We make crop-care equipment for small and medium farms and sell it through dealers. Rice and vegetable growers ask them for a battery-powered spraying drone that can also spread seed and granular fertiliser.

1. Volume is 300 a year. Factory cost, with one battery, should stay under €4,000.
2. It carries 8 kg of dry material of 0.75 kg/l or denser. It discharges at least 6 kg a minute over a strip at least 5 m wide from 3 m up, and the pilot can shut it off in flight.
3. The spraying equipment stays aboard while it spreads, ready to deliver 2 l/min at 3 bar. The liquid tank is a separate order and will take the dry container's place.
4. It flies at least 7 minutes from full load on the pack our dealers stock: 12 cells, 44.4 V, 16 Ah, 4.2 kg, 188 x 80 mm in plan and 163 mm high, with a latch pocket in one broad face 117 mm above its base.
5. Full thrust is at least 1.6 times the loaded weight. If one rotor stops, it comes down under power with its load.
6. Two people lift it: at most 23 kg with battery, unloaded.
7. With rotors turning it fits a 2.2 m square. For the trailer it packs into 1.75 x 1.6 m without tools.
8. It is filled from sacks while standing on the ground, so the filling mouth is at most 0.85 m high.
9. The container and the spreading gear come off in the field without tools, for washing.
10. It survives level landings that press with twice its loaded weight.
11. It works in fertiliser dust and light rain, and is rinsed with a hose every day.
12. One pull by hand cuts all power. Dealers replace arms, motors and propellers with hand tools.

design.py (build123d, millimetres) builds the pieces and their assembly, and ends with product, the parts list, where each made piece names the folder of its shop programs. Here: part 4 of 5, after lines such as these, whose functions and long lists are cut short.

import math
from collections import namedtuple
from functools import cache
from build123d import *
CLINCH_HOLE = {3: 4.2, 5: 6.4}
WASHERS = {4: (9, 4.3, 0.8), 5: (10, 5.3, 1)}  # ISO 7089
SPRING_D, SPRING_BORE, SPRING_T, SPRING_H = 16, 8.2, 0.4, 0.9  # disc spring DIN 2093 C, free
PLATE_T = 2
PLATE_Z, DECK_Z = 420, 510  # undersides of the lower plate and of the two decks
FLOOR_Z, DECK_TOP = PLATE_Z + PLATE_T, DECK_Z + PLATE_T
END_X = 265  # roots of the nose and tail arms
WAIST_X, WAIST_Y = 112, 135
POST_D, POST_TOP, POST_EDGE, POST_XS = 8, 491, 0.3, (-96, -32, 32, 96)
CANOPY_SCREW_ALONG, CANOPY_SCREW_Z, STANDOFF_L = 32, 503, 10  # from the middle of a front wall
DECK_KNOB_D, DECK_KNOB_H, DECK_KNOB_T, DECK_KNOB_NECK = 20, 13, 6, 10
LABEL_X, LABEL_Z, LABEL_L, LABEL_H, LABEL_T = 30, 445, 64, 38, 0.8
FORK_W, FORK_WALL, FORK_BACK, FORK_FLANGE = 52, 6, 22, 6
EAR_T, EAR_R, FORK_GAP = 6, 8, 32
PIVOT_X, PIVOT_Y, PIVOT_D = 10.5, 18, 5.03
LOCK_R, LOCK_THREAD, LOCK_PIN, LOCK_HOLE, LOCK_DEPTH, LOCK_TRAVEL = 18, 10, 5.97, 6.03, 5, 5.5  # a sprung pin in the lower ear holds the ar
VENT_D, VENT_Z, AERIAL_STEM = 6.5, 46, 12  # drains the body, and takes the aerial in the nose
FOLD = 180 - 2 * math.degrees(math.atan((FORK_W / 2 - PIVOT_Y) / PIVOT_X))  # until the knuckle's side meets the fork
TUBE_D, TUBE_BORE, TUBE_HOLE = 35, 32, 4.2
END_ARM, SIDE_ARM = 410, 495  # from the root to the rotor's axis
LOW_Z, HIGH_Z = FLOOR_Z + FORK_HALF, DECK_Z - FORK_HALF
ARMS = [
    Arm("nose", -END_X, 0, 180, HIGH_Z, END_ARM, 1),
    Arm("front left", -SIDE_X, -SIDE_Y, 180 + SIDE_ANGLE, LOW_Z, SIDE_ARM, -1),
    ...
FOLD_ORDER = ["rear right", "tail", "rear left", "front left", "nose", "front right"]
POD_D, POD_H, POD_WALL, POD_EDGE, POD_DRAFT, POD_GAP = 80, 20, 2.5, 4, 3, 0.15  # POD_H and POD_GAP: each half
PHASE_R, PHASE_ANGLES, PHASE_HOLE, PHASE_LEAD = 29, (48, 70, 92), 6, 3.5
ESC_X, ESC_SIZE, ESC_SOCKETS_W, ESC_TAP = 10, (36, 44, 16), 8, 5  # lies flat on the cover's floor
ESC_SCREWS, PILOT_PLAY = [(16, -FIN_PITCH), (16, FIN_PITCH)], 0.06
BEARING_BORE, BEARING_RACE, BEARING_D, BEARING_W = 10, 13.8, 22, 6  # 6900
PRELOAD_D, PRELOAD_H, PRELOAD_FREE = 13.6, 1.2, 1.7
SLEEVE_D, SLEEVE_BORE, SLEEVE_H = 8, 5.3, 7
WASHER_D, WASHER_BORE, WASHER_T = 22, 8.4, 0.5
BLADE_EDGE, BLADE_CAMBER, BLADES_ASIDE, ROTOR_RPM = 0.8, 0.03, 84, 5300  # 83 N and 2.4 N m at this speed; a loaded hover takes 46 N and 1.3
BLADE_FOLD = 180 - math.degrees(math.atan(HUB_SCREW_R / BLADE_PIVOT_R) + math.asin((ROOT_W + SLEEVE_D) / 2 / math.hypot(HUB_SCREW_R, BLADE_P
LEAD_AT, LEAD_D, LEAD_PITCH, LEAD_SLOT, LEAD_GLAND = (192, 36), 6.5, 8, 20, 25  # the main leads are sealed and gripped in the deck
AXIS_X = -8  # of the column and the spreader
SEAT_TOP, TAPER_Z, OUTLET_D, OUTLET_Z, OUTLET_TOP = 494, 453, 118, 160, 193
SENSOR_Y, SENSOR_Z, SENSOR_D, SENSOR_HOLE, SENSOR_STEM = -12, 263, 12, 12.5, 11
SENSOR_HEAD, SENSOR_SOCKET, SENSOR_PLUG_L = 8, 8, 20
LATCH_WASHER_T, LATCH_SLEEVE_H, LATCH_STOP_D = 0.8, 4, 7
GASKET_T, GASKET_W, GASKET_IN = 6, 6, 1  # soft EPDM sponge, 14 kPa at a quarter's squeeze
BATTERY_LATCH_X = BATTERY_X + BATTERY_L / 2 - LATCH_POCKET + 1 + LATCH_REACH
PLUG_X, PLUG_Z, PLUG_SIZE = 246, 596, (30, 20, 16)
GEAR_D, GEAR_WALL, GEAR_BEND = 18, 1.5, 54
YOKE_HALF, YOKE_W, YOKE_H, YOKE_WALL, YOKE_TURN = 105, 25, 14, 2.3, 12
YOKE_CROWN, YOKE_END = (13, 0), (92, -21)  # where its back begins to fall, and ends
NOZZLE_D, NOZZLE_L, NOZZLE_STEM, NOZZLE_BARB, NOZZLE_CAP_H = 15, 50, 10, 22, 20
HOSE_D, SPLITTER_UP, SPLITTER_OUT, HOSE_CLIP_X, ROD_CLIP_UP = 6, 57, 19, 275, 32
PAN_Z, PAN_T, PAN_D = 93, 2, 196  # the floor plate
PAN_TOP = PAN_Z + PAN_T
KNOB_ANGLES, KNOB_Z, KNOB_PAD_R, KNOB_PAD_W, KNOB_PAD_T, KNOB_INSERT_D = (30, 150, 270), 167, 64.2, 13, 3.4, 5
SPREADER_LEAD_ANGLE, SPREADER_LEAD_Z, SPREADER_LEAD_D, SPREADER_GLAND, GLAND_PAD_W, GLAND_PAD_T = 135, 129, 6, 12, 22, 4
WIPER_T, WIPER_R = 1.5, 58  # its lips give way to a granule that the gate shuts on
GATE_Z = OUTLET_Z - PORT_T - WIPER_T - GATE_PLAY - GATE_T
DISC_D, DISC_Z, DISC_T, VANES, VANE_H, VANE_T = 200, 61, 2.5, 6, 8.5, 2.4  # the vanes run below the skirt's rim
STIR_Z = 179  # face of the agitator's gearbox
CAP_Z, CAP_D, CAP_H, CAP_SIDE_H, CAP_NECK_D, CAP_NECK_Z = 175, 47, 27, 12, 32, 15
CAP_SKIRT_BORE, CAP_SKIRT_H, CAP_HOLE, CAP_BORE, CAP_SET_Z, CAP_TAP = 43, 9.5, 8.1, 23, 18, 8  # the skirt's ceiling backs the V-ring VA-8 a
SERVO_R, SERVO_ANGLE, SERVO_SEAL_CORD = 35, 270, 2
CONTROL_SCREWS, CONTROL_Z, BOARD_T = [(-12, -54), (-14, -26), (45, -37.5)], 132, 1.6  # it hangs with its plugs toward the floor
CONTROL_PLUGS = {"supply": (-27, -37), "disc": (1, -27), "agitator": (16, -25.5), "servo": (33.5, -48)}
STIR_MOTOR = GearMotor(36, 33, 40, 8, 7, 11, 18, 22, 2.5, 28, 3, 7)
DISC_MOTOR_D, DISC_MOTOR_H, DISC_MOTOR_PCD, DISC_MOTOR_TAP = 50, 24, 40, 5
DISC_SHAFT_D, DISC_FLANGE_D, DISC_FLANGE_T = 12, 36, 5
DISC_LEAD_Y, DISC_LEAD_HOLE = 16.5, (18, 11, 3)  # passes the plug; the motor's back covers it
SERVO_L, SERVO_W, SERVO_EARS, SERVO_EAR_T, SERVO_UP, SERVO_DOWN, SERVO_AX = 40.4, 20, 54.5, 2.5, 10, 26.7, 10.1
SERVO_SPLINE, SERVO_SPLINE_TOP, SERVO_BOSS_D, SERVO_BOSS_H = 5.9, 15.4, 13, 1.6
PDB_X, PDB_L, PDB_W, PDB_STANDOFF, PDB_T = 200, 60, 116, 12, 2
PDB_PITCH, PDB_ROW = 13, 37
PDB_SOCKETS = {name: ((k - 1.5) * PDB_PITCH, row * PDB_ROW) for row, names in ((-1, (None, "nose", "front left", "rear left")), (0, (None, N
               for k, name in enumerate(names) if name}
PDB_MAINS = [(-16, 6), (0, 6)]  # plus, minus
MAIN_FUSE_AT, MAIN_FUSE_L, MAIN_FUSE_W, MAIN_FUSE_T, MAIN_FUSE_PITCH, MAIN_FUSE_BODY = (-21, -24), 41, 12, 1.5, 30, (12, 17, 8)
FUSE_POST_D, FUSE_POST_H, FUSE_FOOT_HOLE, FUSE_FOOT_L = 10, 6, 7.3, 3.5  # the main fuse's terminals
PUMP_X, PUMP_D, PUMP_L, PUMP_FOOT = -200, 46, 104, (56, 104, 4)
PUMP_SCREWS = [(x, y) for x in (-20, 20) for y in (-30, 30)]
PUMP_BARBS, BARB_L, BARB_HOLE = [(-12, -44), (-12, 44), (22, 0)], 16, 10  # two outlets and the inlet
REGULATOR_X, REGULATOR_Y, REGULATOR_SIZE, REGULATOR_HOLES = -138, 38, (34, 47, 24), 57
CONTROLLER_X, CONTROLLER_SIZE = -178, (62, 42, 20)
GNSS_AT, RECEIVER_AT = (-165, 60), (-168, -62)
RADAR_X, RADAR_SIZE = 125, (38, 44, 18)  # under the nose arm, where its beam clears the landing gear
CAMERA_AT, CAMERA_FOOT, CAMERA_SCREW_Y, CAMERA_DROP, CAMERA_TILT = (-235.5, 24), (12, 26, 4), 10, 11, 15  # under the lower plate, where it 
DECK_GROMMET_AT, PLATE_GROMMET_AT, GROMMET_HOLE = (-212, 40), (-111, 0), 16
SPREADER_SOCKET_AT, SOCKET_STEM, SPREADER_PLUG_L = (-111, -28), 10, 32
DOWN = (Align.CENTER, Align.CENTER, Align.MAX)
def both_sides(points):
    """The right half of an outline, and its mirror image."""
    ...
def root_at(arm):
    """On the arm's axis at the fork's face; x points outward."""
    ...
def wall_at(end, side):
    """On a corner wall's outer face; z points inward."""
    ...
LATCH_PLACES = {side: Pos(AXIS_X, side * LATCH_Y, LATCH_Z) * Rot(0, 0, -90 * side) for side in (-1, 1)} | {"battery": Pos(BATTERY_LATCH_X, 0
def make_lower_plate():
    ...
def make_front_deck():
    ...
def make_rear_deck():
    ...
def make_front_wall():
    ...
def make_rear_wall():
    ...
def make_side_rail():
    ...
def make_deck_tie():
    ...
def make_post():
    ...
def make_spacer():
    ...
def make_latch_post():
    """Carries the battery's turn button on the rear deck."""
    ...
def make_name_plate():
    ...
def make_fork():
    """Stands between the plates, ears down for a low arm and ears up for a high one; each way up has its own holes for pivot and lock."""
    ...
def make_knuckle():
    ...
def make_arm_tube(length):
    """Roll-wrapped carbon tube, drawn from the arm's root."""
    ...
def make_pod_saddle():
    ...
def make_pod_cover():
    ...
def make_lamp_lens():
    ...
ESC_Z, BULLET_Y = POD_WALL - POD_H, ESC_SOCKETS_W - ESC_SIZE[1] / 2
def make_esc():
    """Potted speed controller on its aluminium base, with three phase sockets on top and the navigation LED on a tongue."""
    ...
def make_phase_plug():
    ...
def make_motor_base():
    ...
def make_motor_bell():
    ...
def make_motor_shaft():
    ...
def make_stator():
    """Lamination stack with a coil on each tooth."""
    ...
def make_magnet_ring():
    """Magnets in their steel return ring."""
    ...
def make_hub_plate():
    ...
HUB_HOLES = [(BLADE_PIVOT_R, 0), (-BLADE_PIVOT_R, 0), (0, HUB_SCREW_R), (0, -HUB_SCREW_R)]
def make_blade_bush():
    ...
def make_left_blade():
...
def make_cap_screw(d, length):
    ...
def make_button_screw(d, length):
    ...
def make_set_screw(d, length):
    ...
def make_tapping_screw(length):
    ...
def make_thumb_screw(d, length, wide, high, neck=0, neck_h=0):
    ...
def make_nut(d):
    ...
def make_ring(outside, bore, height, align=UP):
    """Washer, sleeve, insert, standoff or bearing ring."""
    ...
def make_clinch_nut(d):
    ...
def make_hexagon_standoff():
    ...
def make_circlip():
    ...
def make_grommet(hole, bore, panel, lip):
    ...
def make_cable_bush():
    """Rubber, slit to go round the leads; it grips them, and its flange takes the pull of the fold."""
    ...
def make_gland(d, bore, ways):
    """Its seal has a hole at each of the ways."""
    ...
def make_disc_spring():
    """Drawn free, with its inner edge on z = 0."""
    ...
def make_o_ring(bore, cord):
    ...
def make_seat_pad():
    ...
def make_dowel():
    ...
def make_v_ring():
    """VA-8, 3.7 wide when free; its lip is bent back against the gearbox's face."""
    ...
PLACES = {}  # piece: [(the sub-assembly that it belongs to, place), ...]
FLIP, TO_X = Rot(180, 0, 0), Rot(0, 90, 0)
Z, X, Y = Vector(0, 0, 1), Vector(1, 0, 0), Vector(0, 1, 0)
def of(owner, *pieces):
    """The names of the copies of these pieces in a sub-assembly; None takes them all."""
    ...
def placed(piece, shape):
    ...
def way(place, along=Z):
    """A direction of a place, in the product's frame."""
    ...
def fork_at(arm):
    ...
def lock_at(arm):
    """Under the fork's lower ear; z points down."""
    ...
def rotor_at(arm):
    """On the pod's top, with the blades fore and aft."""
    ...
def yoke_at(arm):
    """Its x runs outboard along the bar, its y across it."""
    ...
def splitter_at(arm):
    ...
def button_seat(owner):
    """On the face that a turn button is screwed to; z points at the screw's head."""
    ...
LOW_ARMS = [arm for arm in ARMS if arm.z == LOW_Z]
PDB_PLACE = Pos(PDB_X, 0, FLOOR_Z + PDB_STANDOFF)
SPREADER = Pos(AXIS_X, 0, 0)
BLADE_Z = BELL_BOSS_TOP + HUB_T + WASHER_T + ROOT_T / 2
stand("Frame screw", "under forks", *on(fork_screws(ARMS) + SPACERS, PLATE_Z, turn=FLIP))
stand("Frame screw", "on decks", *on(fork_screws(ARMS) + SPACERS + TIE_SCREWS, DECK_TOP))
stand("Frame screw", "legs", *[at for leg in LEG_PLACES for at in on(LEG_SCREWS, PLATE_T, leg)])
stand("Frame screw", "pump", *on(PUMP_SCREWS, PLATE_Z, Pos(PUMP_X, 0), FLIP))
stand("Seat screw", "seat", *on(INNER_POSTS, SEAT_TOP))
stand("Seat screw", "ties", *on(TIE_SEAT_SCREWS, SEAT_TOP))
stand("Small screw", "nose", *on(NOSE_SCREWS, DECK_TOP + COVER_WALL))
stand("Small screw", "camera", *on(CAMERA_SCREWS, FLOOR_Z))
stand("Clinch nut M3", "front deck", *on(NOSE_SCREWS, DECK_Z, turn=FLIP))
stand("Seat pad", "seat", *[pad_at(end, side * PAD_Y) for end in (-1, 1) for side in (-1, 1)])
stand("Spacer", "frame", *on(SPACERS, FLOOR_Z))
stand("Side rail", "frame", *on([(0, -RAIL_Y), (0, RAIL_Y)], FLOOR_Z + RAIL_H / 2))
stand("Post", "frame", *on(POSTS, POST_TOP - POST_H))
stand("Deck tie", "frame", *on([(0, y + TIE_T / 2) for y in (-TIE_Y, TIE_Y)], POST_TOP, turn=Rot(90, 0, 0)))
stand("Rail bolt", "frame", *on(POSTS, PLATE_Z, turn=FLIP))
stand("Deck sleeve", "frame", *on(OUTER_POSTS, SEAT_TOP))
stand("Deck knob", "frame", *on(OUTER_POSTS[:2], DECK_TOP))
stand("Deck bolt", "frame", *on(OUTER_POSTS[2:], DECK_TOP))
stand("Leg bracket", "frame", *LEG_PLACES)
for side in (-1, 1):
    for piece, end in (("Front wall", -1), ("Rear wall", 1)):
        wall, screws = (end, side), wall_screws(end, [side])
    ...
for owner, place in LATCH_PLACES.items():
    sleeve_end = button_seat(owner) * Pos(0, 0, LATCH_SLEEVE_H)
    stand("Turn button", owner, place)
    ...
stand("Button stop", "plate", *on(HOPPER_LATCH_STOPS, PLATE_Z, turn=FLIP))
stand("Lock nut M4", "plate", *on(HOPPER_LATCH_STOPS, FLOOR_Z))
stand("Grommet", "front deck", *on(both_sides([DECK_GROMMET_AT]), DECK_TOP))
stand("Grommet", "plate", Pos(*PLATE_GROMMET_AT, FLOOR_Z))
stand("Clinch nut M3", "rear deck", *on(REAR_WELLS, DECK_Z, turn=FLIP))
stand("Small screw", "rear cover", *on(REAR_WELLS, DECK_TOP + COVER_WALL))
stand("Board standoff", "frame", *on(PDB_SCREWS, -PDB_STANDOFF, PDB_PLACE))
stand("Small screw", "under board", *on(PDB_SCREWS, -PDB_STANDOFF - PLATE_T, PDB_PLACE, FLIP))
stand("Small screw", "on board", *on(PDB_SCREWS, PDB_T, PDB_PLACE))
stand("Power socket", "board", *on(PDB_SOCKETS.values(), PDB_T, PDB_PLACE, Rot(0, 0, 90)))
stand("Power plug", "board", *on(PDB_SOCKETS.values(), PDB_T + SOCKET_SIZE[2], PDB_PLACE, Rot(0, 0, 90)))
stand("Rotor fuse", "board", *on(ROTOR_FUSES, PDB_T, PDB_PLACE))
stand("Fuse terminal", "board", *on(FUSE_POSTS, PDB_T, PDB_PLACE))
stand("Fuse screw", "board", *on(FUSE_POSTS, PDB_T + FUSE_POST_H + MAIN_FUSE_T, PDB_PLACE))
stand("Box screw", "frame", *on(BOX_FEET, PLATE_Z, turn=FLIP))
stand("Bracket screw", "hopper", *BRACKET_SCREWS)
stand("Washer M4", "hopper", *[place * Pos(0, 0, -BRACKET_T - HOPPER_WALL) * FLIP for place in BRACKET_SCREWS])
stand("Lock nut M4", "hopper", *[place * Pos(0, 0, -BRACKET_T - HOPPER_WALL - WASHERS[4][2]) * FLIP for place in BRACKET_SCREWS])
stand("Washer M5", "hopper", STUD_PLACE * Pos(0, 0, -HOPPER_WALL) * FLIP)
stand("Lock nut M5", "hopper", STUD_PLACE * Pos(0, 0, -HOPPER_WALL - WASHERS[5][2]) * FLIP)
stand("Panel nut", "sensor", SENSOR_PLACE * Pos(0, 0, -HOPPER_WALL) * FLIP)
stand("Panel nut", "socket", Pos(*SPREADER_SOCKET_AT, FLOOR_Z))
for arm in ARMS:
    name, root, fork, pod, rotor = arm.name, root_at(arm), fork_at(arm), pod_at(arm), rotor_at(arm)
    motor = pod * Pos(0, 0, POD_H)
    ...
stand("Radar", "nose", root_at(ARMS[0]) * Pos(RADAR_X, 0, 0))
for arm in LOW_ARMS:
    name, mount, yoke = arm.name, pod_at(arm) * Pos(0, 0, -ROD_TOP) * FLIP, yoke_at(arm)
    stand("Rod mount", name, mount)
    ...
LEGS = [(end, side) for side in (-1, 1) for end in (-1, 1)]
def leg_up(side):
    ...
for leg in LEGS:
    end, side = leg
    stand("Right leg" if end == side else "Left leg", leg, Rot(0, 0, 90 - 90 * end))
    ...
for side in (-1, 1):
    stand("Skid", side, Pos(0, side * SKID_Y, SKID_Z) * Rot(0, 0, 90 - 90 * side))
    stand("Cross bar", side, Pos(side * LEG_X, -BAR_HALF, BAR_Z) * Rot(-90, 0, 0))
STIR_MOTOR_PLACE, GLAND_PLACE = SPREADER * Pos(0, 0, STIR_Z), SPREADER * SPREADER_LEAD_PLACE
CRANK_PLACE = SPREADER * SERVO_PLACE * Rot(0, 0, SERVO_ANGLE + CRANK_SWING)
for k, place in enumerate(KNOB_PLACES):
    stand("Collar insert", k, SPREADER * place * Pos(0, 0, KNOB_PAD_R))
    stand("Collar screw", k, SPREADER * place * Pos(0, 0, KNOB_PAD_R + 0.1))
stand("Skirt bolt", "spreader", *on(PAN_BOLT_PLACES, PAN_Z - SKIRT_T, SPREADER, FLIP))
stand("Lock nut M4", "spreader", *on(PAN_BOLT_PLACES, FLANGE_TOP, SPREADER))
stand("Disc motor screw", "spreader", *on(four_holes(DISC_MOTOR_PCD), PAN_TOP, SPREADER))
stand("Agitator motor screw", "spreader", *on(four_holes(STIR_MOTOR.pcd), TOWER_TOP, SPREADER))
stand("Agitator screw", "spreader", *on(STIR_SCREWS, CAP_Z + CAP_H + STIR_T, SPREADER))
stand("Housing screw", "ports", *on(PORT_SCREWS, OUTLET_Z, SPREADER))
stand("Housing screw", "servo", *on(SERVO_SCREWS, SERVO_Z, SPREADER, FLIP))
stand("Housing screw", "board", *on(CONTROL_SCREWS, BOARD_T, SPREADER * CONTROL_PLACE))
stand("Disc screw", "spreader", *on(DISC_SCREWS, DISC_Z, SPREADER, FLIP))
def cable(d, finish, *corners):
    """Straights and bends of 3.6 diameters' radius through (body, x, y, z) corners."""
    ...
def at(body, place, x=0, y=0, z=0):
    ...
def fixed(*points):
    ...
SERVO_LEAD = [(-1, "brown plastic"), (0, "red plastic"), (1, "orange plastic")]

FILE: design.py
def hoses(arm):
    side, body, root, tee, yoke = math.copysign(1, arm.y), arm.name + " arm", root_at(arm), splitter_at(arm), yoke_at(arm)
    x, y = PUMP_X + PUMP_BARBS[0][0], side * PUMP_BARBS[1][1]
    main = cable(HOSE_D, "white plastic", *fixed((x, y, FLOOR_Z - BARB_L), (x, y, 322), (x - 12, y + side * 130, 362)), at(body, root, HOSE_CLIP_X - 30, 0, -HOSE_CLIP_DROP),
                 at(body, root, HOSE_CLIP_X + 110, 0, -HOSE_CLIP_DROP), at(body, tee, SPLITTER_OUT, -side * 30, 68), at(body, tee, SPLITTER_OUT, 0, 46), at(body, tee, SPLITTER_OUT, 0, 14))
    barb = YOKE_END[1] - YOKE_WALL + NOZZLE_BARB
    return [main, *[cable(HOSE_D, "white plastic", at(body, yoke, end * 12, -side * SPLITTER_OUT, SPLITTER_UP), at(body, yoke, end * 50, -side * SPLITTER_OUT, SPLITTER_UP),
                          at(body, yoke, end * YOKE_HALF, 0, barb + 32), at(body, yoke, end * YOKE_HALF, 0, barb)) for end in (-1, 1)]]


def main_lead(k, finish):
    (x, y), step = PDB_MAINS[k], LEAD_PITCH * (k - 0.5)
    lead_x, lead_y = LEAD_AT[0] + step, LEAD_AT[1]
    return cable(LEAD_D, finish, *fixed((PDB_X + x, y, FLOOR_Z + PDB_STANDOFF + PDB_T), (PDB_X + x, y, 450), (lead_x, lead_y, 490), (lead_x, lead_y, 578 - step), (PLUG_X - step, 56 - step, PLUG_Z),
                                        (PLUG_X - step, PLUG_SIZE[1], PLUG_Z)))


CONTROLLER_FACE, CONTROLLER_Z = CONTROLLER_X - CONTROLLER_SIZE[0] / 2, DECK_TOP + CONTROLLER_SIZE[2] / 2


def from_controller(y, dx, dy):
    """From the flight controller's socket at y down through the deck's grommet on that side, at dx, dy from its middle."""
    hole = DECK_GROMMET_AT[0] + dx, math.copysign(DECK_GROMMET_AT[1] + dy, y)
    return fixed((CONTROLLER_FACE, y, CONTROLLER_Z), (CONTROLLER_FACE - 24, y, CONTROLLER_Z), (*hole, CONTROLLER_Z + 12), (*hole, 481))


def through_plate(dx, dy, z):
    """Over the pump, and down through the lower plate's grommet to z."""
    hole = PLATE_GROMMET_AT[0] + dx, PLATE_GROMMET_AT[1] + dy
    return fixed((-165, 4 * dy, 478), (*hole, 450), (*hole, z))


def radar_lead():
    """It passes under the nose arm's pivot, where the fold only twists it."""
    root, back, below = root_at(ARMS[0]), RADAR_X - RADAR_SIZE[0] / 2, -TUBE_D / 2 - RADAR_SIZE[2] / 2
    return cable(2, "grey plastic", *from_controller(-6, 2.5, -2.5), *through_plate(-2.5, -2.5, 406), *fixed((-140, -PIVOT_Y, 408)), at("frame", root, PIVOT_X, PIVOT_Y, -80), at("nose arm", root, PIVOT_X, PIVOT_Y, -58),
                 at("nose arm", root, 55, PIVOT_Y, -58), at("nose arm", root, back - 20, 0, below), at("nose arm", root, back, 0, below))


def in_spreader(x, y, z):
    return at("frame", SPREADER, x, y, z)


def on_board(plug, step=0, out=6):
    x, y = CONTROL_PLUGS[plug]
    return at("frame", SPREADER * CONTROL_PLACE, x + step, y, BOARD_T + out)


def spreader_leads():
    """The drives' leads run over the floor and up to the board; the disc's has a loop, so that it is plugged in before the floor is shut."""
    low = STIR_Z - STIR_MOTOR.gear - STIR_MOTOR.can - 5
    drop = CONTROL_Z - BOARD_T - low
    disc = cable(3.5, "black plastic", in_spreader(0, DISC_LEAD_Y, PAN_Z), in_spreader(0, DISC_LEAD_Y, low + 5), in_spreader(22, 68, low + 2), in_spreader(-22, 68, low + 2), on_board("disc", 0, drop - 5), on_board("disc", 0, 10))
    agitator = [cable(1.5, finish, in_spreader(side * STIR_MOTOR.d / 3, STIR_MOTOR.d * 0.045, low), on_board("agitator", side * 1.25, drop), on_board("agitator", side * 1.25))
                for side, finish in ((-1, "red plastic"), (1, "black plastic"))]
    servo = [cable(1.2, finish, *[in_spreader(x, y, z + 1.3 * k) for x, y, z in ((SERVO_AX, -SERVO_R, 113), (22, -SERVO_R, 113), (16, -12, low), (16, 12, low))], on_board("servo", 2.5 * k, drop), on_board("servo", 2.5 * k))
             for k, finish in SERVO_LEAD]
    return [disc, *agitator, *servo]


def pack_lead(step, finish):
    """Inside the sleeve of the pack's head."""
    return cable(6, finish, *fixed(*[(x, y, z + step) for x, y, z in SLEEVE_PATH]))


def made(folder, material, finish, **more):
    return {"folder": folder, "material": material, "finish": finish, **more}


def bought(name, material, finish, grams, **more):
    return {"bought": name, "material": material, "finish": finish, "grams": grams, **more}


def standard(name, finish="stainless steel"):
    return {"bought": name, "finish": finish}


def thread(male, d, pitch, points, start, end):
    return [{"male": male, "d": d, "pitch": pitch, "from": [x, y, start], "to": [x, y, end]} for x, y in points]


def put(copies, along=Z, travel=60):
    return {"put": copies, "from": list(along), "travel": travel}


def group(name, first, *steps):
    return {"group": name, "steps": [{"put": first}, *steps]}


def pairs(firsts, seconds, how):
    """Joins one to one, or all to one."""
    return [[a, b, how] for a, b in zip(firsts, seconds * len(firsts) if len(seconds) == 1 else seconds)]


def bolted(owner):
    bolt, = of(owner, "Tube bolt")
    piece, _, number = bolt.rpartition("-")
    along = way(PLACES[piece][int(number) - 1][1])
    return [put([bolt], along, 35), put(of(owner, "Lock nut M4"), -along, 10)]

def arm_steps(arm):
    n, out, head = arm.name, way(root_at(arm), X), -way(fork_at(arm))
    one = lambda *pieces: of(n, *pieces)
    outer, inner = one("Bearing outer ring"), one("Bearing inner ring")
    rod = [
        put(one("Rod mount"), -Z, 20), put(one("Rod screw"), -Z, 40), put(one("Spray rod"), -Z, 40), *bolted((n, "mount")), put(one("Rod clip"), -Z, 110), put(one("Hose tee"), -Z, 90),
        put([f"@{n} yoke"], -Z, 40), *bolted((n, "yoke"))] if arm in LOW_ARMS else []
    yoke = [group(f"{n} yoke", one("Yoke"), put(one("Nozzle body"), -Z), put(one("Nozzle nut"), Z, 30), put(one("Nozzle cap"), -Z, 20))] if rod else []
    clips = [put([clip], -out, HOSE_CLIP_X) for clip in one("Hose clip", "Radar")]
    return [
        group(f"{n} bell", one("Motor bell"), put(one("Magnet ring"), -Z, 30), put(one("Motor shaft"), Z, 50), put(one("Preload washer"), -Z, 40)),
        group(f"{n} motor", one("Motor base"), put([outer[0], inner[0]], -Z, 15), put([outer[1], inner[1]], Z, 15), put(one("Stator"), Z, 30), put([f"@{n} bell"], Z, 40), put(one("Circlip"), -Z, 10)),
        group(f"{n} pod", one("Pod saddle"), put(one("Phase grommet"), Z, 10), put([f"@{n} motor"], Z, 20), put(one("Motor screw"), -Z, 30)),
        group(f"{n} cover", one("Pod cover"), put(one("Red lens", "Green lens"), Z, 30), put(one("Speed controller"), Z, 30), put(one("Controller screw"), -Z, 20), put(one("Phase plug"), way(root_at(arm), Y), 10)),
        *yoke,
        group(f"{n} arm", one("Short arm tube", "Long arm tube"), *clips, put(one("Knuckle"), -out, 70), put(one("Limit screw"), way(root_at(arm), Y), 15),
              put(one("Clamp screw"), Z, 30), put([f"@{n} pod"], Z, 40), put([f"@{n} cover"], -Z, 40), put(one("Pod screw", "Pod rim screw"), -Z, 40), *rod),
        put([f"@{n} arm"], out, 40), put(one("Washer M5")[:1], head, 10), put(one("Pivot bolt"), head, 60), put(one("Washer M5")[1:], -head, 15),
        put(one("Lock nut M5"), -head, 15), put(one("Lock body", "Lock pin"), -Z, 20), put(one("Cable bush"), -out, 10)]


def propeller_steps(arm):
    one = lambda *pieces: of(arm.name, *pieces)
    plates, bolts = one("Hub plate"), one("Hub bolt")
    blades = [group(f"{arm.name} blade {k + 1}", [bush], put([blade], Z, 10)) for k, (blade, bush) in enumerate(zip(one("Left blade", "Right blade"), one("Blade bush")))]
    return [*blades,
            group(f"{arm.name} propeller", plates[:1], put(one("Hub sleeve"), Z, 15), put(one("Blade washer"), Z, 15), *[put(["@" + blade["group"]], Z, 25) for blade in blades], put(one("Disc spring"), Z, 15),
                  put(plates[1:], Z, 15), put(bolts[:2], Z, 25), put(one("Blade nut"), -Z, 15)),
            put([f"@{arm.name} propeller"], Z, 20), put(bolts[2:], Z, 25)]


def button_steps(owner):
    """The button's stack is threaded on its screw, and goes in with the button open."""
    head = way(button_seat(owner))
    stack = [put(of(owner, piece), -head, 15) for piece in ("Washer M5", "Button sleeve", "Disc spring", "Turn button", "Button washer")]
    return [group(BUTTONS[owner], of(owner, "Button screw"), *stack), {**put([f"@{BUTTONS[owner]}"], head, 15), "turn": {"at": list(LATCH_PLACES[owner].position), "axis": [0, 0, 1], "angle": 90}}]


def plug_steps():
    """The leads are plugged in through the openings of the rear walls."""
    return [{"put": [plug], "path": [[0, 0, 25], *([] if y else [[0, PDB_ROW, 0]]), list(way(wall_at(1, math.copysign(1, y))) * -100)]} for plug, (_, y) in zip(of(None, "Power plug"), PDB_SOCKETS.values())]


def gear_steps(side):
    legs = [leg for leg in LEGS if leg[1] == side]
    fitting = [step for leg in legs for step in (put(of(leg, "Skid tee"), X * leg[0], 130), *bolted((leg, "skid")), put(of(leg, "Foot"), X * leg[0], 70),
                                                 put(of(leg, "Left leg", "Right leg"), leg_up(side), 40), *bolted((leg, "ankle")))]
    return [group(f"skid {side}", of(side, "Skid"), *fitting), put([f"@skid {side}"], -Z, 40), *[step for leg in legs for step in bolted((leg, "top"))]]


def brace_steps(end):
    legs = [leg for leg in LEGS if leg[0] == end]
    shells = [(copy, way(place, Y * side)) for piece, side in (("Left brace shell", -1), ("Right brace shell", 1)) for copy, (leg, place) in zip(of(None, piece), PLACES[piece]) if leg in legs]
    inner, outer = ([copy for copy, along in shells if along.X * end * face > 0] for face in (-1, 1))
    return [put(inner, -X * end, 20), put(of(end, "Cross bar"), X * end, 30), put(outer, X * end, 30), *[step for leg in legs for part in ("brace", "bar") for step in bolted((leg, part))]]


def wall_steps(end, side):
    """A corner wall slides in between the plates last, and comes out first for service."""
    wall = (end, side)
    inward = way(wall_at(end, side))
    standoff = [put(of(side, "Wall standoff"), inward, 15)] if end < 0 else []
    return [group(f"wall {end} {side}", of(wall, "Front wall", "Rear wall"), put(of((wall, "foot"), "Clinch nut M3"), Z, 10), put(of((wall, "top"), "Clinch nut M3"), -Z, 10), *standoff),
            put([f"@wall {end} {side}"], -inward, 40)]


WALLS = [(end, side) for end in (-1, 1) for side in (-1, 1)]
BUTTONS = {-1: "left hopper button", 1: "right hopper button", "battery": "battery button"}


def button_joint(owner):
    """A quarter turn between two stops, against the friction of its disc spring."""
    name = BUTTONS[owner]
    return {"name": name, "type": "hinge", "on": "frame", "moves": name, "at": list(LATCH_PLACES[owner].position), "axis": [0, 0, 1], "range": [0, 90], "holds_by": of(owner, "Disc spring", "Turn button")}


def arm_joints(arm):
    n, rotor = arm.name, rotor_at(arm)
    joints = [
        {"name": f"{n} fold", "type": "hinge", "on": "frame", "moves": f"{n} arm", "at": list((root_at(arm) * Pos(PIVOT_X, PIVOT_Y)).position), "axis": [0, 0, 1], "range": [0, FOLD],
         "after": before_folding(arm), "holds_by": of(n, "Lock pin", "Knuckle")},
        {"name": f"{n} lock", "type": "slide", "on": "frame", "moves": f"{n} lock pin", "at": list(lock_at(arm).position), "axis": [0, 0, -1], "range": [0, LOCK_TRAVEL], "holds_by": of(n, "Lock pin", "Lock body")},
        {"name": f"{n} rotor", "type": "hinge", "on": f"{n} arm", "moves": f"{n} bell", "at": list(rotor.position), "axis": [0, 0, arm.spin]}]
    for k, (blade, spring) in enumerate(zip(of(n, "Left blade", "Right blade"), of(n, "Disc spring"))):
        joints.append({"name": f"{n} blade {k + 1}", "type": "hinge", "on": f"{n} bell", "moves": f"{n} blade {k + 1}", "at": list((rotor * Pos(*HUB_HOLES[k], BLADE_Z)).position), "axis": [0, 0, 1],
                       "range": [-BLADE_FOLD, BLADE_FOLD], "holds_by": [spring, blade]})
    return joints


def before_folding(arm):
    """All blades are laid outward, the arms before it are folded and locked, and its own pin is pulled."""
    moves = {f"{arm.name} lock": LOCK_TRAVEL}
    for each in ARMS:
        moves |= {f"{each.name} rotor": each.spin * (each.heading + 90), f"{each.name} blade 1": -BLADES_ASIDE, f"{each.name} blade 2": BLADES_ASIDE}
    return moves | {f"{name} fold": FOLD for name in FOLD_ORDER[:FOLD_ORDER.index(arm.name)]}


def arm_bodies(arm):
    n = arm.name
    rod = of(n, "Rod mount", "Rod screw", "Spray rod", "Yoke", "Nozzle body", "Nozzle nut", "Nozzle cap", "Hose tee", "Rod clip", "Hose clip")
    rod += [copy for part in ("mount", "yoke") for copy in of((n, part), "Tube bolt", "Lock nut M4")]
    return {
        f"{n} arm": rod + of(n, "Knuckle", "Clamp screw", "Limit screw", "Short arm tube", "Long arm tube", "Radar", "Pod saddle", "Pod cover", "Pod screw", "Pod rim screw", "Red lens", "Green lens",
                             "Speed controller", "Controller screw", "Phase grommet", "Phase plug", "Motor screw", "Motor base", "Stator", "Bearing outer ring"),
        f"{n} lock pin": of(n, "Lock pin"),
        f"{n} bell": of(n, "Motor bell", "Magnet ring", "Motor shaft", "Preload washer", "Circlip", "Bearing inner ring", "Hub plate", "Hub sleeve", "Hub bolt", "Blade nut", "Blade washer", "Disc spring"),
        **{f"{n} blade {k + 1}": list(copies) for k, copies in enumerate(zip(of(n, "Left blade", "Right blade"), of(n, "Blade bush")))}}


def arm_joins(arm):
    one = lambda *pieces: of(arm.name, *pieces)
    tube = one("Short arm tube", "Long arm tube")
    return [*pairs(one("Knuckle", "Pod saddle", "Pod cover", "Hose clip", "Radar"), tube, "clamp"), *pairs(one("Red lens", "Green lens"), one("Pod cover"), "glue"),
            *pairs(one("Stator", "Magnet ring"), one("Motor base", "Motor bell"), "glue"), *pairs(one("Bearing outer ring"), one("Motor base"), "press"),
            *pairs(one("Bearing inner ring"), one("Motor shaft"), "glue"), *pairs(one("Motor bell"), one("Motor shaft"), "press"), *pairs(one("Phase plug"), one("Speed controller"), "press"),
            *pairs(one("Left blade", "Right blade"), one("Blade bush"), "overmould"), *pairs(one("Hose tee", "Rod clip"), one("Spray rod"), "clamp"), *pairs(one("Cable bush"), one("Fork"), "press")]


if __name__ == "__main__":
    assembly = Compound(children=[
        Pos(0, 0, PLATE_Z) * make_lower_plate(),  # Lower plate-1
        Pos(0, 0, DECK_Z) * make_front_deck(),  # Front deck-1
        Pos(0, 0, DECK_Z) * make_rear_deck(),  # Rear deck-1
        *placed("Front wall", make_front_wall()),  # Front wall
        *placed("Rear wall", make_rear_wall()),  # Rear wall
        *placed("Side rail", make_side_rail()),  # Side rail
        *placed("Post", make_post()),  # Post
        *placed("Spacer", make_spacer()),  # Spacer
        *placed("Deck tie", make_deck_tie()),  # Deck tie
        Pos(BATTERY_LATCH_X, 0, DECK_TOP) * make_latch_post(),  # Latch post-1
        Pos(BATTERY_LATCH_X, 0, DECK_Z) * FLIP * make_button_screw(5, 10),  # Latch post screw-1
        Pos(LABEL_X, -WAIST_Y, LABEL_Z) * Rot(90, 0, 0) * make_name_plate(),  # Name plate-1
        make_hopper_seat(),  # Hopper seat-1
        make_battery_box(),  # Battery box-1
        make_canopy(),  # Canopy-1
        make_nose(),  # Nose-1
        make_rear_cover(),  # Rear cover-1
        *placed("Turn button", make_turn_button()),  # Turn button
        *placed("Button screw", make_button_screw(5, 12)),  # Button screw
        *placed("Button sleeve", make_ring(SLEEVE_D, SLEEVE_BORE, LATCH_SLEEVE_H)),  # Button sleeve
        *placed("Button washer", make_ring(SPRING_D, WASHER_BORE, LATCH_WASHER_T)),  # Button washer
        *placed("Button stop", make_cap_screw(4, 8)),  # Button stop
        *placed("Seat pad", make_seat_pad()),  # Seat pad
        *placed("Frame screw", make_button_screw(4, 8)),  # Frame screw
        *placed("Seat screw", make_button_screw(4, 10)),  # Seat screw
        *placed("Rail bolt", make_button_screw(4, 12)),  # Rail bolt
        *placed("Deck bolt", make_button_screw(4, 30)),  # Deck bolt
        *placed("Deck knob", make_thumb_screw(4, 30, DECK_KNOB_D, DECK_KNOB_T, DECK_KNOB_NECK, DECK_KNOB_H - DECK_KNOB_T)),  # Deck knob
        *placed("Deck sleeve", make_ring(POST_D, 4.3, DECK_Z - SEAT_TOP)),  # Deck sleeve
        *placed("Small screw", make_button_screw(3, 6)),  # Small screw
        *placed("Canopy screw", make_button_screw(3, 8)),  # Canopy screw
        *placed("Box screw", make_tapping_screw(9.5)),  # Box screw
        *placed("Wall standoff", make_ring(CLINCH_HOLE[3], 3, STANDOFF_L)),  # Wall standoff
        *placed("Clinch nut M3", make_clinch_nut(3)),  # Clinch nut M3
        *placed("Clinch nut M5", make_clinch_nut(5)),  # Clinch nut M5
        *placed("Grommet", make_grommet(GROMMET_HOLE, 12, PLATE_T, 2)),  # Grommet
        Pos(*LEAD_AT, DECK_TOP) * make_gland(LEAD_GLAND, LEAD_D, [(-LEAD_PITCH / 2, 0), (LEAD_PITCH / 2, 0)]),  # Main gland-1
        Pos(*LEAD_AT, DECK_Z) * FLIP * make_nut(LEAD_GLAND),  # Main gland nut-1
        *placed("Fork", make_fork()),  # Fork
        *placed("Cable bush", make_cable_bush()),  # Cable bush
        *placed("Knuckle", make_knuckle()),  # Knuckle
        *placed("Pivot bolt", make_cap_screw(5, 55)),  # Pivot bolt
        *placed("Lock nut M5", make_nut(5)),  # Lock nut M5
        *placed("Washer M5", make_ring(*WASHERS[5])),  # Washer M5
        *placed("Lock body", make_lock_body()),  # Lock body
        *placed("Lock pin", make_lock_pin()),  # Lock pin
        *placed("Clamp screw", make_cap_screw(3, 12)),  # Clamp screw
        *placed("Limit screw", make_set_screw(4, 10)),  # Limit screw
        *placed("Short arm tube", make_arm_tube(END_ARM)),  # Short arm tube
        *placed("Long arm tube", make_arm_tube(SIDE_ARM)),  # Long arm tube
        *placed("Pod saddle", make_pod_saddle()),  # Pod saddle
        *placed("Pod cover", make_pod_cover()),  # Pod cover
        *placed("Pod screw", make_button_screw(3, 14)),  # Pod screw
        *placed("Pod rim screw", make_button_screw(3, 25)),  # Pod rim screw
        *placed("Red lens", make_lamp_lens()),  # Red lens
        *placed("Green lens", make_lamp_lens()),  # Green lens
        *placed("Speed controller", make_esc()),  # Speed controller
        *placed("Controller screw", make_button_screw(3, 6)),  # Controller screw
        *placed("Phase grommet", make_grommet(PHASE_HOLE, PHASE_LEAD + 0.5, POD_WALL, 1.5)),  # Phase grommet
        *placed("Phase plug", make_phase_plug()),  # Phase plug
        *placed("Motor screw", make_cap_screw(4, 10)),  # Motor screw
        *placed("Motor base", make_motor_base()),  # Motor base
        *placed("Stator", make_stator()),  # Stator
        *placed("Magnet ring", make_magnet_ring()),  # Magnet ring
        *placed("Motor bell", make_motor_bell()),  # Motor bell
        *placed("Motor shaft", make_motor_shaft()),  # Motor shaft
        *placed("Bearing outer ring", make_ring(BEARING_D, BEARING_RACE + 0.1, BEARING_W)),  # Bearing outer ring
        *placed("Bearing inner ring", make_ring(BEARING_RACE, BEARING_BORE, BEARING_W)),  # Bearing inner ring
        *placed("Preload washer", make_ring(PRELOAD_D, BEARING_BORE + 0.2, PRELOAD_H)),  # Preload washer
        *placed("Circlip", make_circlip()),  # Circlip
        *placed("Hub plate", make_hub_plate()),  # Hub plate
        *placed("Hub sleeve", make_ring(SLEEVE_D, SLEEVE_BORE, SLEEVE_H)),  # Hub sleeve
        *placed("Hub bolt", make_button_screw(5, 20)),  # Hub bolt
        *placed("Blade nut", make_nut(5)),  # Blade nut
        *placed("Blade washer", make_ring(WASHER_D, WASHER_BORE, WASHER_T)),  # Blade washer
        *placed("Disc spring", make_disc_spring()),  # Disc spring
        *placed("Left blade", make_left_blade()),  # Left blade
        *placed("Right blade", make_right_blade()),  # Right blade
        *placed("Blade bush", make_blade_bush()),  # Blade bush
        *placed("Rod mount", make_rod_mount()),  # Rod mount
        *placed("Rod screw", make_button_screw(3, 8)),  # Rod screw
        *placed("Spray rod", make_spray_rod()),  # Spray rod
        *placed("Yoke", make_yoke()),  # Yoke
        *placed("Nozzle body", make_nozzle_body()),  # Nozzle body
        *placed("Nozzle nut", make_nut(10)),  # Nozzle nut
        *placed("Nozzle cap", make_nozzle_cap()),  # Nozzle cap
        *placed("Hose tee", make_hose_splitter()),  # Hose tee
        *placed("Hose clip", make_hose_clip(TUBE_D, HOSE_CLIP_DROP)),  # Hose clip
        *placed("Rod clip", make_hose_clip(GEAR_D, SPLITTER_OUT)),  # Rod clip
        *placed("Leg bracket", make_leg_bracket()),  # Leg bracket
        *placed("Left leg", make_left_leg()),  # Left leg
        *placed("Right leg", make_right_leg()),  # Right leg
        *placed("Skid", make_skid()),  # Skid
        *placed("Cross bar", make_cross_bar()),  # Cross bar
        *placed("Skid tee", make_skid_tee()),  # Skid tee
        *placed("Left brace shell", make_left_brace_shell()),  # Left brace shell
        *placed("Right brace shell", make_right_brace_shell()),  # Right brace shell
        *placed("Foot", make_foot()),  # Foot
        *placed("Tube bolt", make_button_screw(4, 30)),  # Tube bolt
        *placed("Lock nut M4", make_nut(4)),  # Lock nut M4
        make_hopper(),  # Hopper-1
        make_lid(),  # Lid-1
        Pos(0, 0, LID_CEILING - GASKET_T) * make_lid_gasket(),  # Lid gasket-1
        make_hinge_bracket(),  # Hinge bracket-1
        *placed("Bracket screw", make_button_screw(4, 12)),  # Bracket screw
        *placed("Washer M4", make_ring(*WASHERS[4])),  # Washer M4
        *placed("Lid pin", make_dowel()),  # Lid pin
        SENSOR_PLACE * make_level_sensor(),  # Level sensor-1
        SENSOR_PLACE * Pos(0, 0, SENSOR_HEAD) * make_sensor_plug(),  # Sensor plug-1
        *placed("Panel nut", make_nut(12)),  # Panel nut
        STUD_PLACE * make_cap_screw(5, 12),  # Catch stud-1
        SPREADER * make_spreader_housing(),  # Spreader housing-1
        SPREADER * make_skirt(),  # Skirt-1
        SPREADER * Pos(0, 0, PAN_Z) * make_spreader_floor(),  # Spreader floor-1
        SPREADER * Pos(0, 0, PAN_TOP) * make_floor_gasket(),  # Floor gasket-1
        SPREADER * Pos(0, 0, PORT_Z) * make_port_plate(),  # Port plate-1
        SPREADER * Pos(0, 0, PORT_Z - WIPER_T) * make_gate_wiper(),  # Gate wiper-1
        SPREADER * Pos(0, 0, GATE_Z) * make_gate(),  # Gate-1
        SPREADER * SERVO_PLACE * make_servo_case(),  # Servo case-1
        SPREADER * SERVO_PLACE * Pos(0, 0, SERVO_UP + SERVO_BOSS_H / 2) * make_o_ring(SERVO_BOSS_D, SERVO_SEAL_CORD),  # Servo seal-1
        CRANK_PLACE * make_servo_output(),  # Servo output-1
        CRANK_PLACE * make_servo_horn(),  # Servo horn-1
        CRANK_PLACE * Pos(0, 0, HORN_TOP) * make_button_screw(3, 6),  # Horn screw-1
        SPREADER * Pos(0, 0, PAN_Z) * make_disc_motor(),  # Disc motor-1
        SPREADER * Pos(0, 0, DISC_Z + DISC_T) * make_disc_motor_shaft(),  # Disc motor shaft-1
        SPREADER * Pos(0, 0, DISC_Z) * make_disc(),  # Disc-1
        STIR_MOTOR_PLACE * make_gear_motor(STIR_MOTOR),  # Agitator motor-1
        STIR_MOTOR_PLACE * make_gear_motor_shaft(STIR_MOTOR),  # Agitator motor shaft-1
        SPREADER * Pos(0, 0, CAP_Z + CAP_SKIRT_H) * FLIP * make_v_ring(),  # V-ring-1
        SPREADER * Pos(0, 0, CAP_Z + CAP_H) * make_agitator(),  # Agitator-1
        SPREADER * Pos(0, 0, CAP_Z) * make_agitator_cap(),  # Agitator cap-1
        SPREADER * Pos(STIR_MOTOR.flat - STIR_MOTOR.shaft / 2 + 12, 0, CAP_Z + CAP_SET_Z) * TO_X * make_set_screw(5, 12),  # Cap set screw-1
        SPREADER * CONTROL_PLACE * make_control_board(),  # Spreader board-1
        GLAND_PLACE * make_gland(SPREADER_GLAND, SPREADER_LEAD_D, [(0, 0)]),  # Spreader gland-1
        GLAND_PLACE * Pos(0, 0, -GLAND_PAD_T) * FLIP * make_nut(SPREADER_GLAND),  # Spreader gland nut-1
        *placed("Collar insert", make_ring(KNOB_INSERT_D, 4, 4, DOWN)),  # Collar insert
        *placed("Collar screw", make_thumb_screw(4, 8, 16, 3.5)),  # Collar screw
        *placed("Skirt bolt", make_button_screw(4, 20)),  # Skirt bolt
        *placed("Disc motor screw", make_button_screw(3, 6)),  # Disc motor screw
        *placed("Agitator motor screw", make_button_screw(3, 8)),  # Agitator motor screw
        *placed("Agitator screw", make_button_screw(4, 8)),  # Agitator screw
        *placed("Housing screw", make_tapping_screw(9.5)),  # Housing screw
        *placed("Disc screw", make_button_screw(3, 6)),  # Disc screw
        make_battery(),  # Battery-1
        make_battery_head(),  # Battery head-1
        Pos(PLUG_X, 0, PLUG_Z) * make_main_plug(),  # Main plug-1
        PDB_PLACE * make_distribution_board(),  # Distribution board-1
        *placed("Board standoff", make_hexagon_standoff()),  # Board standoff
        *placed("Power socket", make_arm_socket()),  # Power socket
        *placed("Power plug", make_arm_plug()),  # Power plug
        *placed("Rotor fuse", make_rotor_fuse()),  # Rotor fuse
        *placed("Fuse terminal", make_fuse_terminal()),  # Fuse terminal
        PDB_PLACE * Pos(*MAIN_FUSE_AT, PDB_T + FUSE_POST_H) * make_main_fuse(),  # Main fuse-1
        *placed("Fuse screw", make_button_screw(5, 10)),  # Fuse screw
        Pos(*SPREADER_SOCKET_AT, PLATE_Z) * make_spreader_socket(),  # Spreader socket-1
        Pos(*SPREADER_SOCKET_AT, PLATE_Z) * make_spreader_plug(),  # Spreader plug-1
        Pos(PUMP_X, 0, FLOOR_Z) * make_pump(),  # Pump-1
        *placed("Regulator", make_regulator()),  # Regulator
        Pos(CONTROLLER_X, 0, DECK_TOP) * make_module(*CONTROLLER_SIZE, 4),  # Flight controller-1
        Pos(*RECEIVER_AT, DECK_TOP) * make_module(42, 28, 13, 2),  # Radio receiver-1
        Pos(*GNSS_AT, DECK_TOP) * make_gnss(),  # Satellite receiver-1
        *placed("Radar", make_radar()),  # Radar
        Pos(*CAMERA_AT, PLATE_Z) * make_camera(),  # Camera-1
        Pos(-END_X, 0, HIGH_Z - VENT_Z) * Rot(0, 0, 180) * TO_X * make_aerial(),  # Aerial-1
        Pos(FORK_WALL - END_X, 0, HIGH_Z - VENT_Z) * TO_X * make_nut(6),  # Aerial nut-1
    ])

    BLACK_ALU, BLACK, DARK, GREY, SILVER = "#1b1b1d anodised aluminium", "#1d1d1f plastic", "#34363a plastic", "#a4a8ad plastic", "aluminium"
    NYLON, SHEET, BAR, TUBE = "PA6-GF30", "aluminium 5052-H32", "aluminium 6061-T6", "aluminium 6063-T6"
    MOTOR_UNIT = "frameless brushless outrunner motor (stator and magnet ring) 68 x 13, 24N28P, 170 KV, 44.4 V 1500 W"
    DISC_UNIT = "sealed flat brushless motor 50 x 24 with flange and driver, 24 V 25 W, 900 rpm, 0.2 N m, current limited to 4 A, IP67"
    STIR_UNIT, LOCK_UNIT = "gear motor, planetary 36 x 73, 24 V 12 W, 50 rpm, 1.5 N m", "short index plunger M10 x 1, stainless, hardened pin 6, travel 5.5, no rest position"
    SERVO_UNIT, NOZZLE_UNIT = "waterproof servo 40 x 20, digital, metal gears, 180 deg, 5 V, 2 N m", "anti-drip spray nozzle with flat fan tip 110-015"
    BATTERY_UNIT = "smart lithium polymer battery 12S 44.4 V 16 Ah in a hard case, with protection board and thermistor"
    AXIS = [AXIS_X, 0, PAN_TOP]
    ROTORS = {f"{arm.name} rotor": 1 for arm in ARMS}
    REGULATOR_Z, LEAD_END = DECK_Z - REGULATOR_SIZE[2] / 2, REGULATOR_SIZE[0] / 2
    (GX, GY), (SX, SY) = DECK_GROMMET_AT, SPREADER_SOCKET_AT

    product = {
        "name": "Six-rotor agricultural drone with granule spreader",
        "yearly": 300,
        "pieces": {
            "Lower plate": made("lower_plate", BAR, BLACK_ALU), "Front deck": made("front_deck", BAR, BLACK_ALU), "Rear deck": made("rear_deck", BAR, BLACK_ALU),
            "Front wall": made("front_wall", SHEET, BLACK_ALU), "Rear wall": made("rear_wall", SHEET, BLACK_ALU), "Side rail": made("side_rail", TUBE, BLACK_ALU),
            "Post": made("post", BAR, SILVER), "Spacer": made("spacer", BAR, SILVER), "Name plate": made("name_plate", SHEET, "#d9d2c0 paint"),
            "Deck tie": made("deck_tie", BAR, BLACK_ALU), "Latch post": made("latch_post", BAR, BLACK_ALU),
            "Hopper seat": made("hopper_seat", NYLON, BLACK), "Battery box": made("battery_box", "PC-ABS V0", BLACK),
            "Canopy": made("canopy", "ASA", GREY), "Nose": made("nose", "ASA", BLACK), "Rear cover": made("rear_cover", "ASA", GREY),
            "Turn button": made("turn_button", "stainless steel 304", "stainless steel"),
            "Fork": made("fork", BAR, BLACK_ALU), "Knuckle": made("knuckle", BAR, BLACK_ALU),
            "Pod saddle": made("pod_saddle", "aluminium A380", "#1b1b1d paint"), "Pod cover": made("pod_cover", "aluminium A380", "#1b1b1d paint"),
            "Red lens": made("lamp_lens", "PC", "#ff2530 plastic"), "Green lens": made("lamp_lens", "PC", "#25f050 plastic"),
            "Motor base": made("motor_base", BAR, SILVER), "Motor bell": made("motor_bell", BAR, BLACK_ALU), "Motor shaft": made("motor_shaft", "stainless steel 420", "stainless steel"),
            "Hub plate": made("hub_plate", "aluminium 7075-T6", BLACK_ALU), "Left blade": made("left_blade", NYLON, DARK), "Right blade": made("right_blade", NYLON, DARK),
            "Rod mount": made("rod_mount", NYLON, BLACK), "Spray rod": made("spray_rod", TUBE, BLACK_ALU), "Yoke": made("yoke", NYLON, BLACK),
            "Leg bracket": made("leg_bracket", BAR, BLACK_ALU), "Left leg": made("left_leg", TUBE, BLACK_ALU), "Right leg": made("right_leg", TUBE, BLACK_ALU),
            "Skid": made("skid", TUBE, BLACK_ALU), "Cross bar": made("cross_bar", TUBE, "#77777a anodised aluminium"),
            "Skid tee": made("skid_tee", NYLON, BLACK), "Left brace shell": made("left_brace_shell", NYLON, BLACK), "Right brace shell": made("right_brace_shell", NYLON, BLACK),
            "Foot": made("foot", "rubber EPDM", "black rubber"),
            "Hopper": made("hopper", "HDPE", "#e4e2dc plastic"), "Lid": made("lid", "PC", "#2c2c3a plastic"), "Lid gasket": made("lid_gasket", "foam", "black rubber"),
            "Hinge bracket": made("hinge_bracket", "stainless steel 304", "#dcdcd8 paint"),
            "Spreader housing": made("spreader_housing", NYLON, "#25272b plastic"), "Skirt": made("skirt", NYLON, DARK), "Spreader floor": made("spreader_floor", BAR, BLACK_ALU),
            "Floor gasket": made("floor_gasket", "foam", "black rubber"), "Port plate": made("port_plate", "stainless steel 304", "stainless steel"),
            "Gate wiper": made("gate_wiper", "rubber EPDM", "black rubber"), "Gate": made("gate", "stainless steel 304", "stainless steel"), "Disc": made("disc", NYLON, BLACK),
            "Agitator": made("agitator", "stainless steel 304", "stainless steel"), "Agitator cap": made("agitator_cap", BAR, SILVER),
            "Spreader board": made("spreader_board", "FR4", "green"), "Distribution board": made("distribution_board", "FR4", "green"),

            # The arm tubes come from their maker cut to length, with the holes for peg and limit screw
            "Short arm tube": bought("carbon fibre tube 35 x 32, 326 long", "carbon fibre", "#232325 plastic", 79),
            "Long arm tube": bought("carbon fibre tube 35 x 32, 411 long", "carbon fibre", "#232325 plastic", 100),
            "Stator": bought(MOTOR_UNIT, "electrical steel and copper", "copper", 190), "Magnet ring": bought(MOTOR_UNIT, "steel and neodymium", "nickel steel", 81),
            "Bearing outer ring": standard("BEARING 6900", "steel"), "Bearing inner ring": standard("BEARING 6900", "steel"),  # sealed, C3
            "Preload washer": bought(f"wave spring washer 10.2 x 13.6 x 0.2, three waves, free height {PRELOAD_FREE}, 22 N at {PRELOAD_H}", "stainless spring steel 301", "stainless steel", 0.1, flexible=True),
            "Circlip": bought("shaft circlip DIN 471 10 x 1, groove 9.6 x 1.1", "spring steel", "blackened spring steel", 0.43, flexible=True),

            "Speed controller": bought("potted FOC speed controller 12S 60 A with navigation LED and thermal pad", "aluminium and potted board", "#3a3f48 plastic", 70, threads=thread(False, 3, 0.5, ESC_SCREWS, ESC_Z, ESC_Z + ESC_TAP)),
            "Phase plug": bought("insulated bullet plug 4 mm, 60 A", "brass", "black plastic", 1.5),
            "Phase grommet": bought("rubber grommet for a 6 mm hole, 6 x 4, 2.5 mm panel", "rubber", "black rubber", 0.2, flexible=True),
            "Hub sleeve": bought("spacer sleeve 8 x 5.3 x 7, stainless", "stainless steel 303", "stainless steel", 1.5),
            "Blade bush": bought("knurled mould-in bush 8 x 12 x 5.9", "brass", "brass", 3.1),
            "Blade washer": bought("PTFE washer 8.4 x 22 x 0.5", "PTFE", "white plastic", 0.35),
            "Disc spring": bought("disc spring DIN 2093 C, 16 x 8.2 x 0.4, stainless", "stainless spring steel 301", "stainless steel", 0.47, flexible=True),
            "Button sleeve": bought("spacer sleeve 8 x 5.3 x 4, stainless", "stainless steel 303", "stainless steel", 0.9), "Button washer": bought("nylon washer 8.4 x 16 x 0.8", "PA6", "white plastic", 0.15),
            "Seat pad": bought("self-adhesive pad of firm polyurethane foam 12 x 20 x 2", "foam", "black rubber", 0.2),
            "Nozzle body": bought(NOZZLE_UNIT, "PA6", BLACK, 20, threads=thread(True, NOZZLE_STEM, 1.5, [(0, 0)], 0, 10)), "Nozzle cap": bought(NOZZLE_UNIT, "acetal (POM)", "#14965a plastic", 10),
            "Nozzle nut": standard("ISO4035 M10", BLACK), "Hose tee": bought("hose tee 6 mm with clip for 18 mm tube", "PA6", BLACK, 4),
            "Hose clip": bought("hose clip for 35 mm tube", "PA6", BLACK, 1.4, flexible=True), "Rod clip": bought("hose clip for 18 mm tube", "PA6", BLACK, 1, flexible=True),
            "Pump": bought("twin-outlet diaphragm pump 12 V 45 W, 5 l/min", "PA6-GF30", "#2d3340 plastic", 340, threads=thread(False, 4, 0.7, PUMP_SCREWS, 0, PUMP_FOOT[2] + 3)),
            "Regulator": bought("step-down regulator 15 to 60 V in, set to 12 or 24 V, 6 A, short-circuit proof", "aluminium", "#a02820 paint", 72, threads=thread(False, 3, 0.5, [(0, -REGULATOR_HOLES / 2), (0, REGULATOR_HOLES / 2)], 0, 4)),
            "Flight controller": bought("flight controller with IMU, barometer and 60 V power module, 5 W", "aluminium", "#c86420 paint", 95),
            "Radio receiver": bought("2.4 GHz radio receiver 5 V", "ABS", DARK, 18), "Satellite receiver": bought("GNSS receiver with compass on a foot, 5 V", "ABS", "white plastic", 38),
            "Radar": bought("24 GHz radar altimeter 5 V, with a clip for 35 mm tube", "ABS", BLACK, 48),
            "Camera": bought("waterproof FPV camera 14 mm on a foot, 5 V", "ABS", BLACK, 7, threads=thread(False, 3, 0.5, both_sides([(0, CAMERA_SCREW_Y)]), 0, -CAMERA_FOOT[2])),
            "Aerial": bought("2.4 GHz elbow whip aerial on a bulkhead socket", "ABS", BLACK, 11, threads=thread(True, 6, 1, [(0, 0)], 0, -AERIAL_STEM)), "Aerial nut": standard("ISO4035 M6"),
            "Level sensor": bought("capacitive level sensor M12 x 1, 5 V, with a plug-in lead", "PBT-GF30", BLACK, 5, threads=thread(True, SENSOR_D, 1, [(0, 0)], 0, -SENSOR_STEM)),
            "Sensor plug": bought("push-in sensor plug 8 mm, 3 pins, moulded on its lead", "TPU", BLACK, 3),
            "Panel nut": standard("ISO4035 M12x1"), "Catch stud": standard("ISO4762 M5x12"), "Bracket screw": standard("ISO7380 M4x12", "blackened stainless steel"),
            "Spreader socket": bought("round panel socket M12 x 1, L-coded, 5 pins, 16 A", "brass", "nickel steel", 7, threads=thread(True, 12, 1, [(0, 0)], 0, SOCKET_STEM) + thread(True, 12, 1, [(0, 0)], -2, -8)),
            "Spreader plug": bought("round cable plug M12 x 1, L-coded, 5 pins, 16 A, with cord grip", "PA6", BLACK, 8, threads=thread(False, 12, 1, [(0, 0)], -2, -9)),
            "Battery": bought(BATTERY_UNIT, "ABS", "#8e9094 plastic", 4100), "Battery head": bought(BATTERY_UNIT, "PA6", BLACK, 100),
            "Main plug": bought("anti-spark plug with 8 mm pins, 110 A steady and 250 A for seconds, with dust cap", "PA6", BLACK, 32),
            "Rotor fuse": bought("surface-mount fuse 50 A, 72 V DC, 11 x 5 x 4", "brass and ceramic", "white plastic", 0.8),
            "Main fuse": bought("bolted strip fuse 150 A, 70 V DC, slow, breaks 2 kA, hole pitch 30", "PA6 and copper", "black plastic", 8),
            "Fuse terminal": bought("solder-in board terminal M5 x 6, 200 A", "brass", "brass", 3.6, threads=thread(False, 5, 0.8, [(0, 0)], FUSE_POST_H, -FUSE_FOOT_L)),
            "Fuse screw": standard("ISO7380 M5x10"),
            "Power socket": bought("board socket XT60 with 2 signal pins, 60 A", "PA6", "#e0b020 plastic", 4), "Power plug": bought("angled plug XT60 with 2 signal pins, 60 A", "PA6", "#e0b020 plastic", 5),
            "Board standoff": bought("brass hexagon pillar M3 x 12, tapped through", "brass", "brass", 2.1, threads=thread(False, 3, 0.5, [(0, 0)], 0, PDB_STANDOFF)),
            "Disc motor": bought(DISC_UNIT, "aluminium", BLACK_ALU, 170, threads=thread(False, 3, 0.5, four_holes(DISC_MOTOR_PCD), 0, -DISC_MOTOR_TAP)),
            "Disc motor shaft": bought(DISC_UNIT, "stainless steel 303", "stainless steel", 50, threads=thread(False, 3, 0.5, DISC_SCREWS, 0, DISC_FLANGE_T)),
            "Agitator motor": bought(STIR_UNIT, "steel and zinc", "steel", 290, threads=thread(False, 3, 0.5, four_holes(STIR_MOTOR.pcd), 0, -STIR_MOTOR.deep)),
            "Agitator motor shaft": bought(STIR_UNIT, "stainless steel 303", "stainless steel", 10),
            "Servo case": bought(SERVO_UNIT, "PA6-GF30", "black plastic", 59), "Servo output": bought(SERVO_UNIT, "brass", "brass", 0.9, threads=thread(False, 3, 0.5, [(0, 0)], SERVO_SPLINE_TOP, SERVO_SPLINE_TOP - 5)),
            "Servo horn": bought("servo horn, 25 teeth, 19 mm, with a 3 mm pin", "aluminium", SILVER, 1.5), "Servo seal": standard("ORING 13x2", "black rubber"),
            "V-ring": bought("V-ring seal VA-8, NBR", "rubber NBR", "black rubber", 0.3),
            "Cable bush": bought("split strain relief bush for a 22 mm hole and 8 mm cable", "rubber EPDM", "black rubber", 4),
            "Grommet": bought("rubber grommet for a 16 mm hole, 16 x 12, 2 mm panel", "rubber", "black rubber", 1.4, flexible=True),
            "Main gland": bought("cable gland M25 x 1.5 with a two-hole seal for 6.5 mm, nylon, IP68", "PA6", BLACK, 19, threads=thread(True, LEAD_GLAND, 1.5, [(0, 0)], 0, -GLANDS[LEAD_GLAND][3])),
            "Main gland nut": bought("gland lock nut M25 x 1.5, nylon", "PA6", BLACK, 2.8, threads=thread(False, LEAD_GLAND, 1.5, [(0, 0)], 0, NUTS[LEAD_GLAND][2])),
            "Spreader gland": bought("long-thread gland M12 x 1.5 for 6 mm cable, nylon, IP68", "PA6", BLACK, 4, threads=thread(True, SPREADER_GLAND, 1.5, [(0, 0)], 0, -GLANDS[SPREADER_GLAND][3])),
            "Spreader gland nut": bought("gland lock nut M12 x 1.5, nylon", "PA6", BLACK, 1, threads=thread(False, SPREADER_GLAND, 1.5, [(0, 0)], 0, NUTS[SPREADER_GLAND][2])),
            "Lock body": bought(LOCK_UNIT, "stainless steel 303", "stainless steel", 10, threads=thread(True, LOCK_THREAD, 1, [(0, 0)], 0, 0.2 - EAR_T)),
            "Lock pin": bought(LOCK_UNIT, "stainless steel 420 with a PA6 knob", BLACK, 9),
            "Deck knob": bought("knurled knob screw M4 x 30, high, head 20", "PA6 on a stainless stud", BLACK, 7, threads=thread(True, 4, 0.7, [(0, 0)], 0, -30)),
            "Collar screw": bought("knurled thumb screw M4 x 8, low, head 16 x 3.5, with locking patch", "stainless steel 303", "blackened steel", 6, threads=thread(True, 4, 0.7, [(0, 0)], 0, -8)),
            "Deck sleeve": bought("aluminium spacer, plain, M4 x 16", "aluminium", BLACK_ALU, 1.5),
            # Screws are A2 stainless; those without a lock nut take medium thread locker in metal threads
            "Washer M4": standard("ISO7089 M4"), "Washer M5": standard("ISO7089 M5"), "Latch post screw": standard("ISO7380 M5x10"),
            "Button screw": standard("ISO7380 M5x12"), "Button stop": standard("ISO4762 M4x8"),
            "Frame screw": standard("ISO7380 M4x8"), "Seat screw": standard("ISO7380 M4x10"), "Rail bolt": standard("ISO7380 M4x12"), "Deck bolt": standard("ISO7380 M4x30", "blackened stainless steel"),
            "Small screw": standard("ISO7380 M3x6"), "Canopy screw": standard("ISO7380 M3x8", "blackened stainless steel"), "Box screw": standard("TAPPING 2.9x9.5"),
            "Wall standoff": standard("STANDOFF M3x10"), "Clinch nut M3": standard("CLINCH M3"), "Clinch nut M5": standard("CLINCH M5"),
            "Collar insert": standard("INSERT M4x4", "brass"),
            "Pivot bolt": standard("ISO4762 M5x55"), "Lock nut M5": standard("ISO7040 M5"), "Clamp screw": standard("ISO4762 M3x12"), "Limit screw": standard("ISO4026 M4x10"),
            "Pod screw": standard("ISO7380 M3x14"), "Pod rim screw": standard("ISO7380 M3x25"), "Controller screw": standard("ISO7380 M3x6"), "Motor screw": standard("ISO4762 M4x10"),
            "Hub bolt": standard("ISO7380 M5x20"), "Blade nut": standard("ISO7040 M5"), "Rod screw": standard("ISO7380 M3x8"),
            "Tube bolt": standard("ISO7380 M4x30"), "Lock nut M4": standard("ISO10511 M4"), "Lid pin": standard("ISO2338 3x8"),
            "Skirt bolt": standard("ISO7380 M4x20"), "Disc motor screw": standard("ISO7380 M3x6"), "Agitator motor screw": standard("ISO7380 M3x8"), "Agitator screw": standard("ISO7380 M4x8"),
            "Housing screw": standard("TAPPING 2.9x9.5"), "Disc screw": standard("ISO7380 M3x6"), "Horn screw": standard("ISO7380 M3x6"), "Cap set screw": standard("ISO4026 M5x12"),
        },
        "bodies": {
            "frame": ["Lower plate-1"],
            **{name: copies for arm in ARMS for name, copies in arm_bodies(arm).items()},
            **{name: of(owner, "Turn button") for owner, name in BUTTONS.items()},
            "lid": ["Lid-1", "Lid gasket-1", *of(None, "Lid pin")], "crank": ["Servo output-1", "Servo horn-1", "Horn screw-1"], "gate": ["Gate-1"],
            "disc": ["Disc motor shaft-1", "Disc-1", *of(None, "Disc screw")],
            "agitator": ["Agitator motor shaft-1", "V-ring-1", "Agitator-1", "Agitator cap-1", "Cap set screw-1", *of(None, "Agitator screw")],
        },
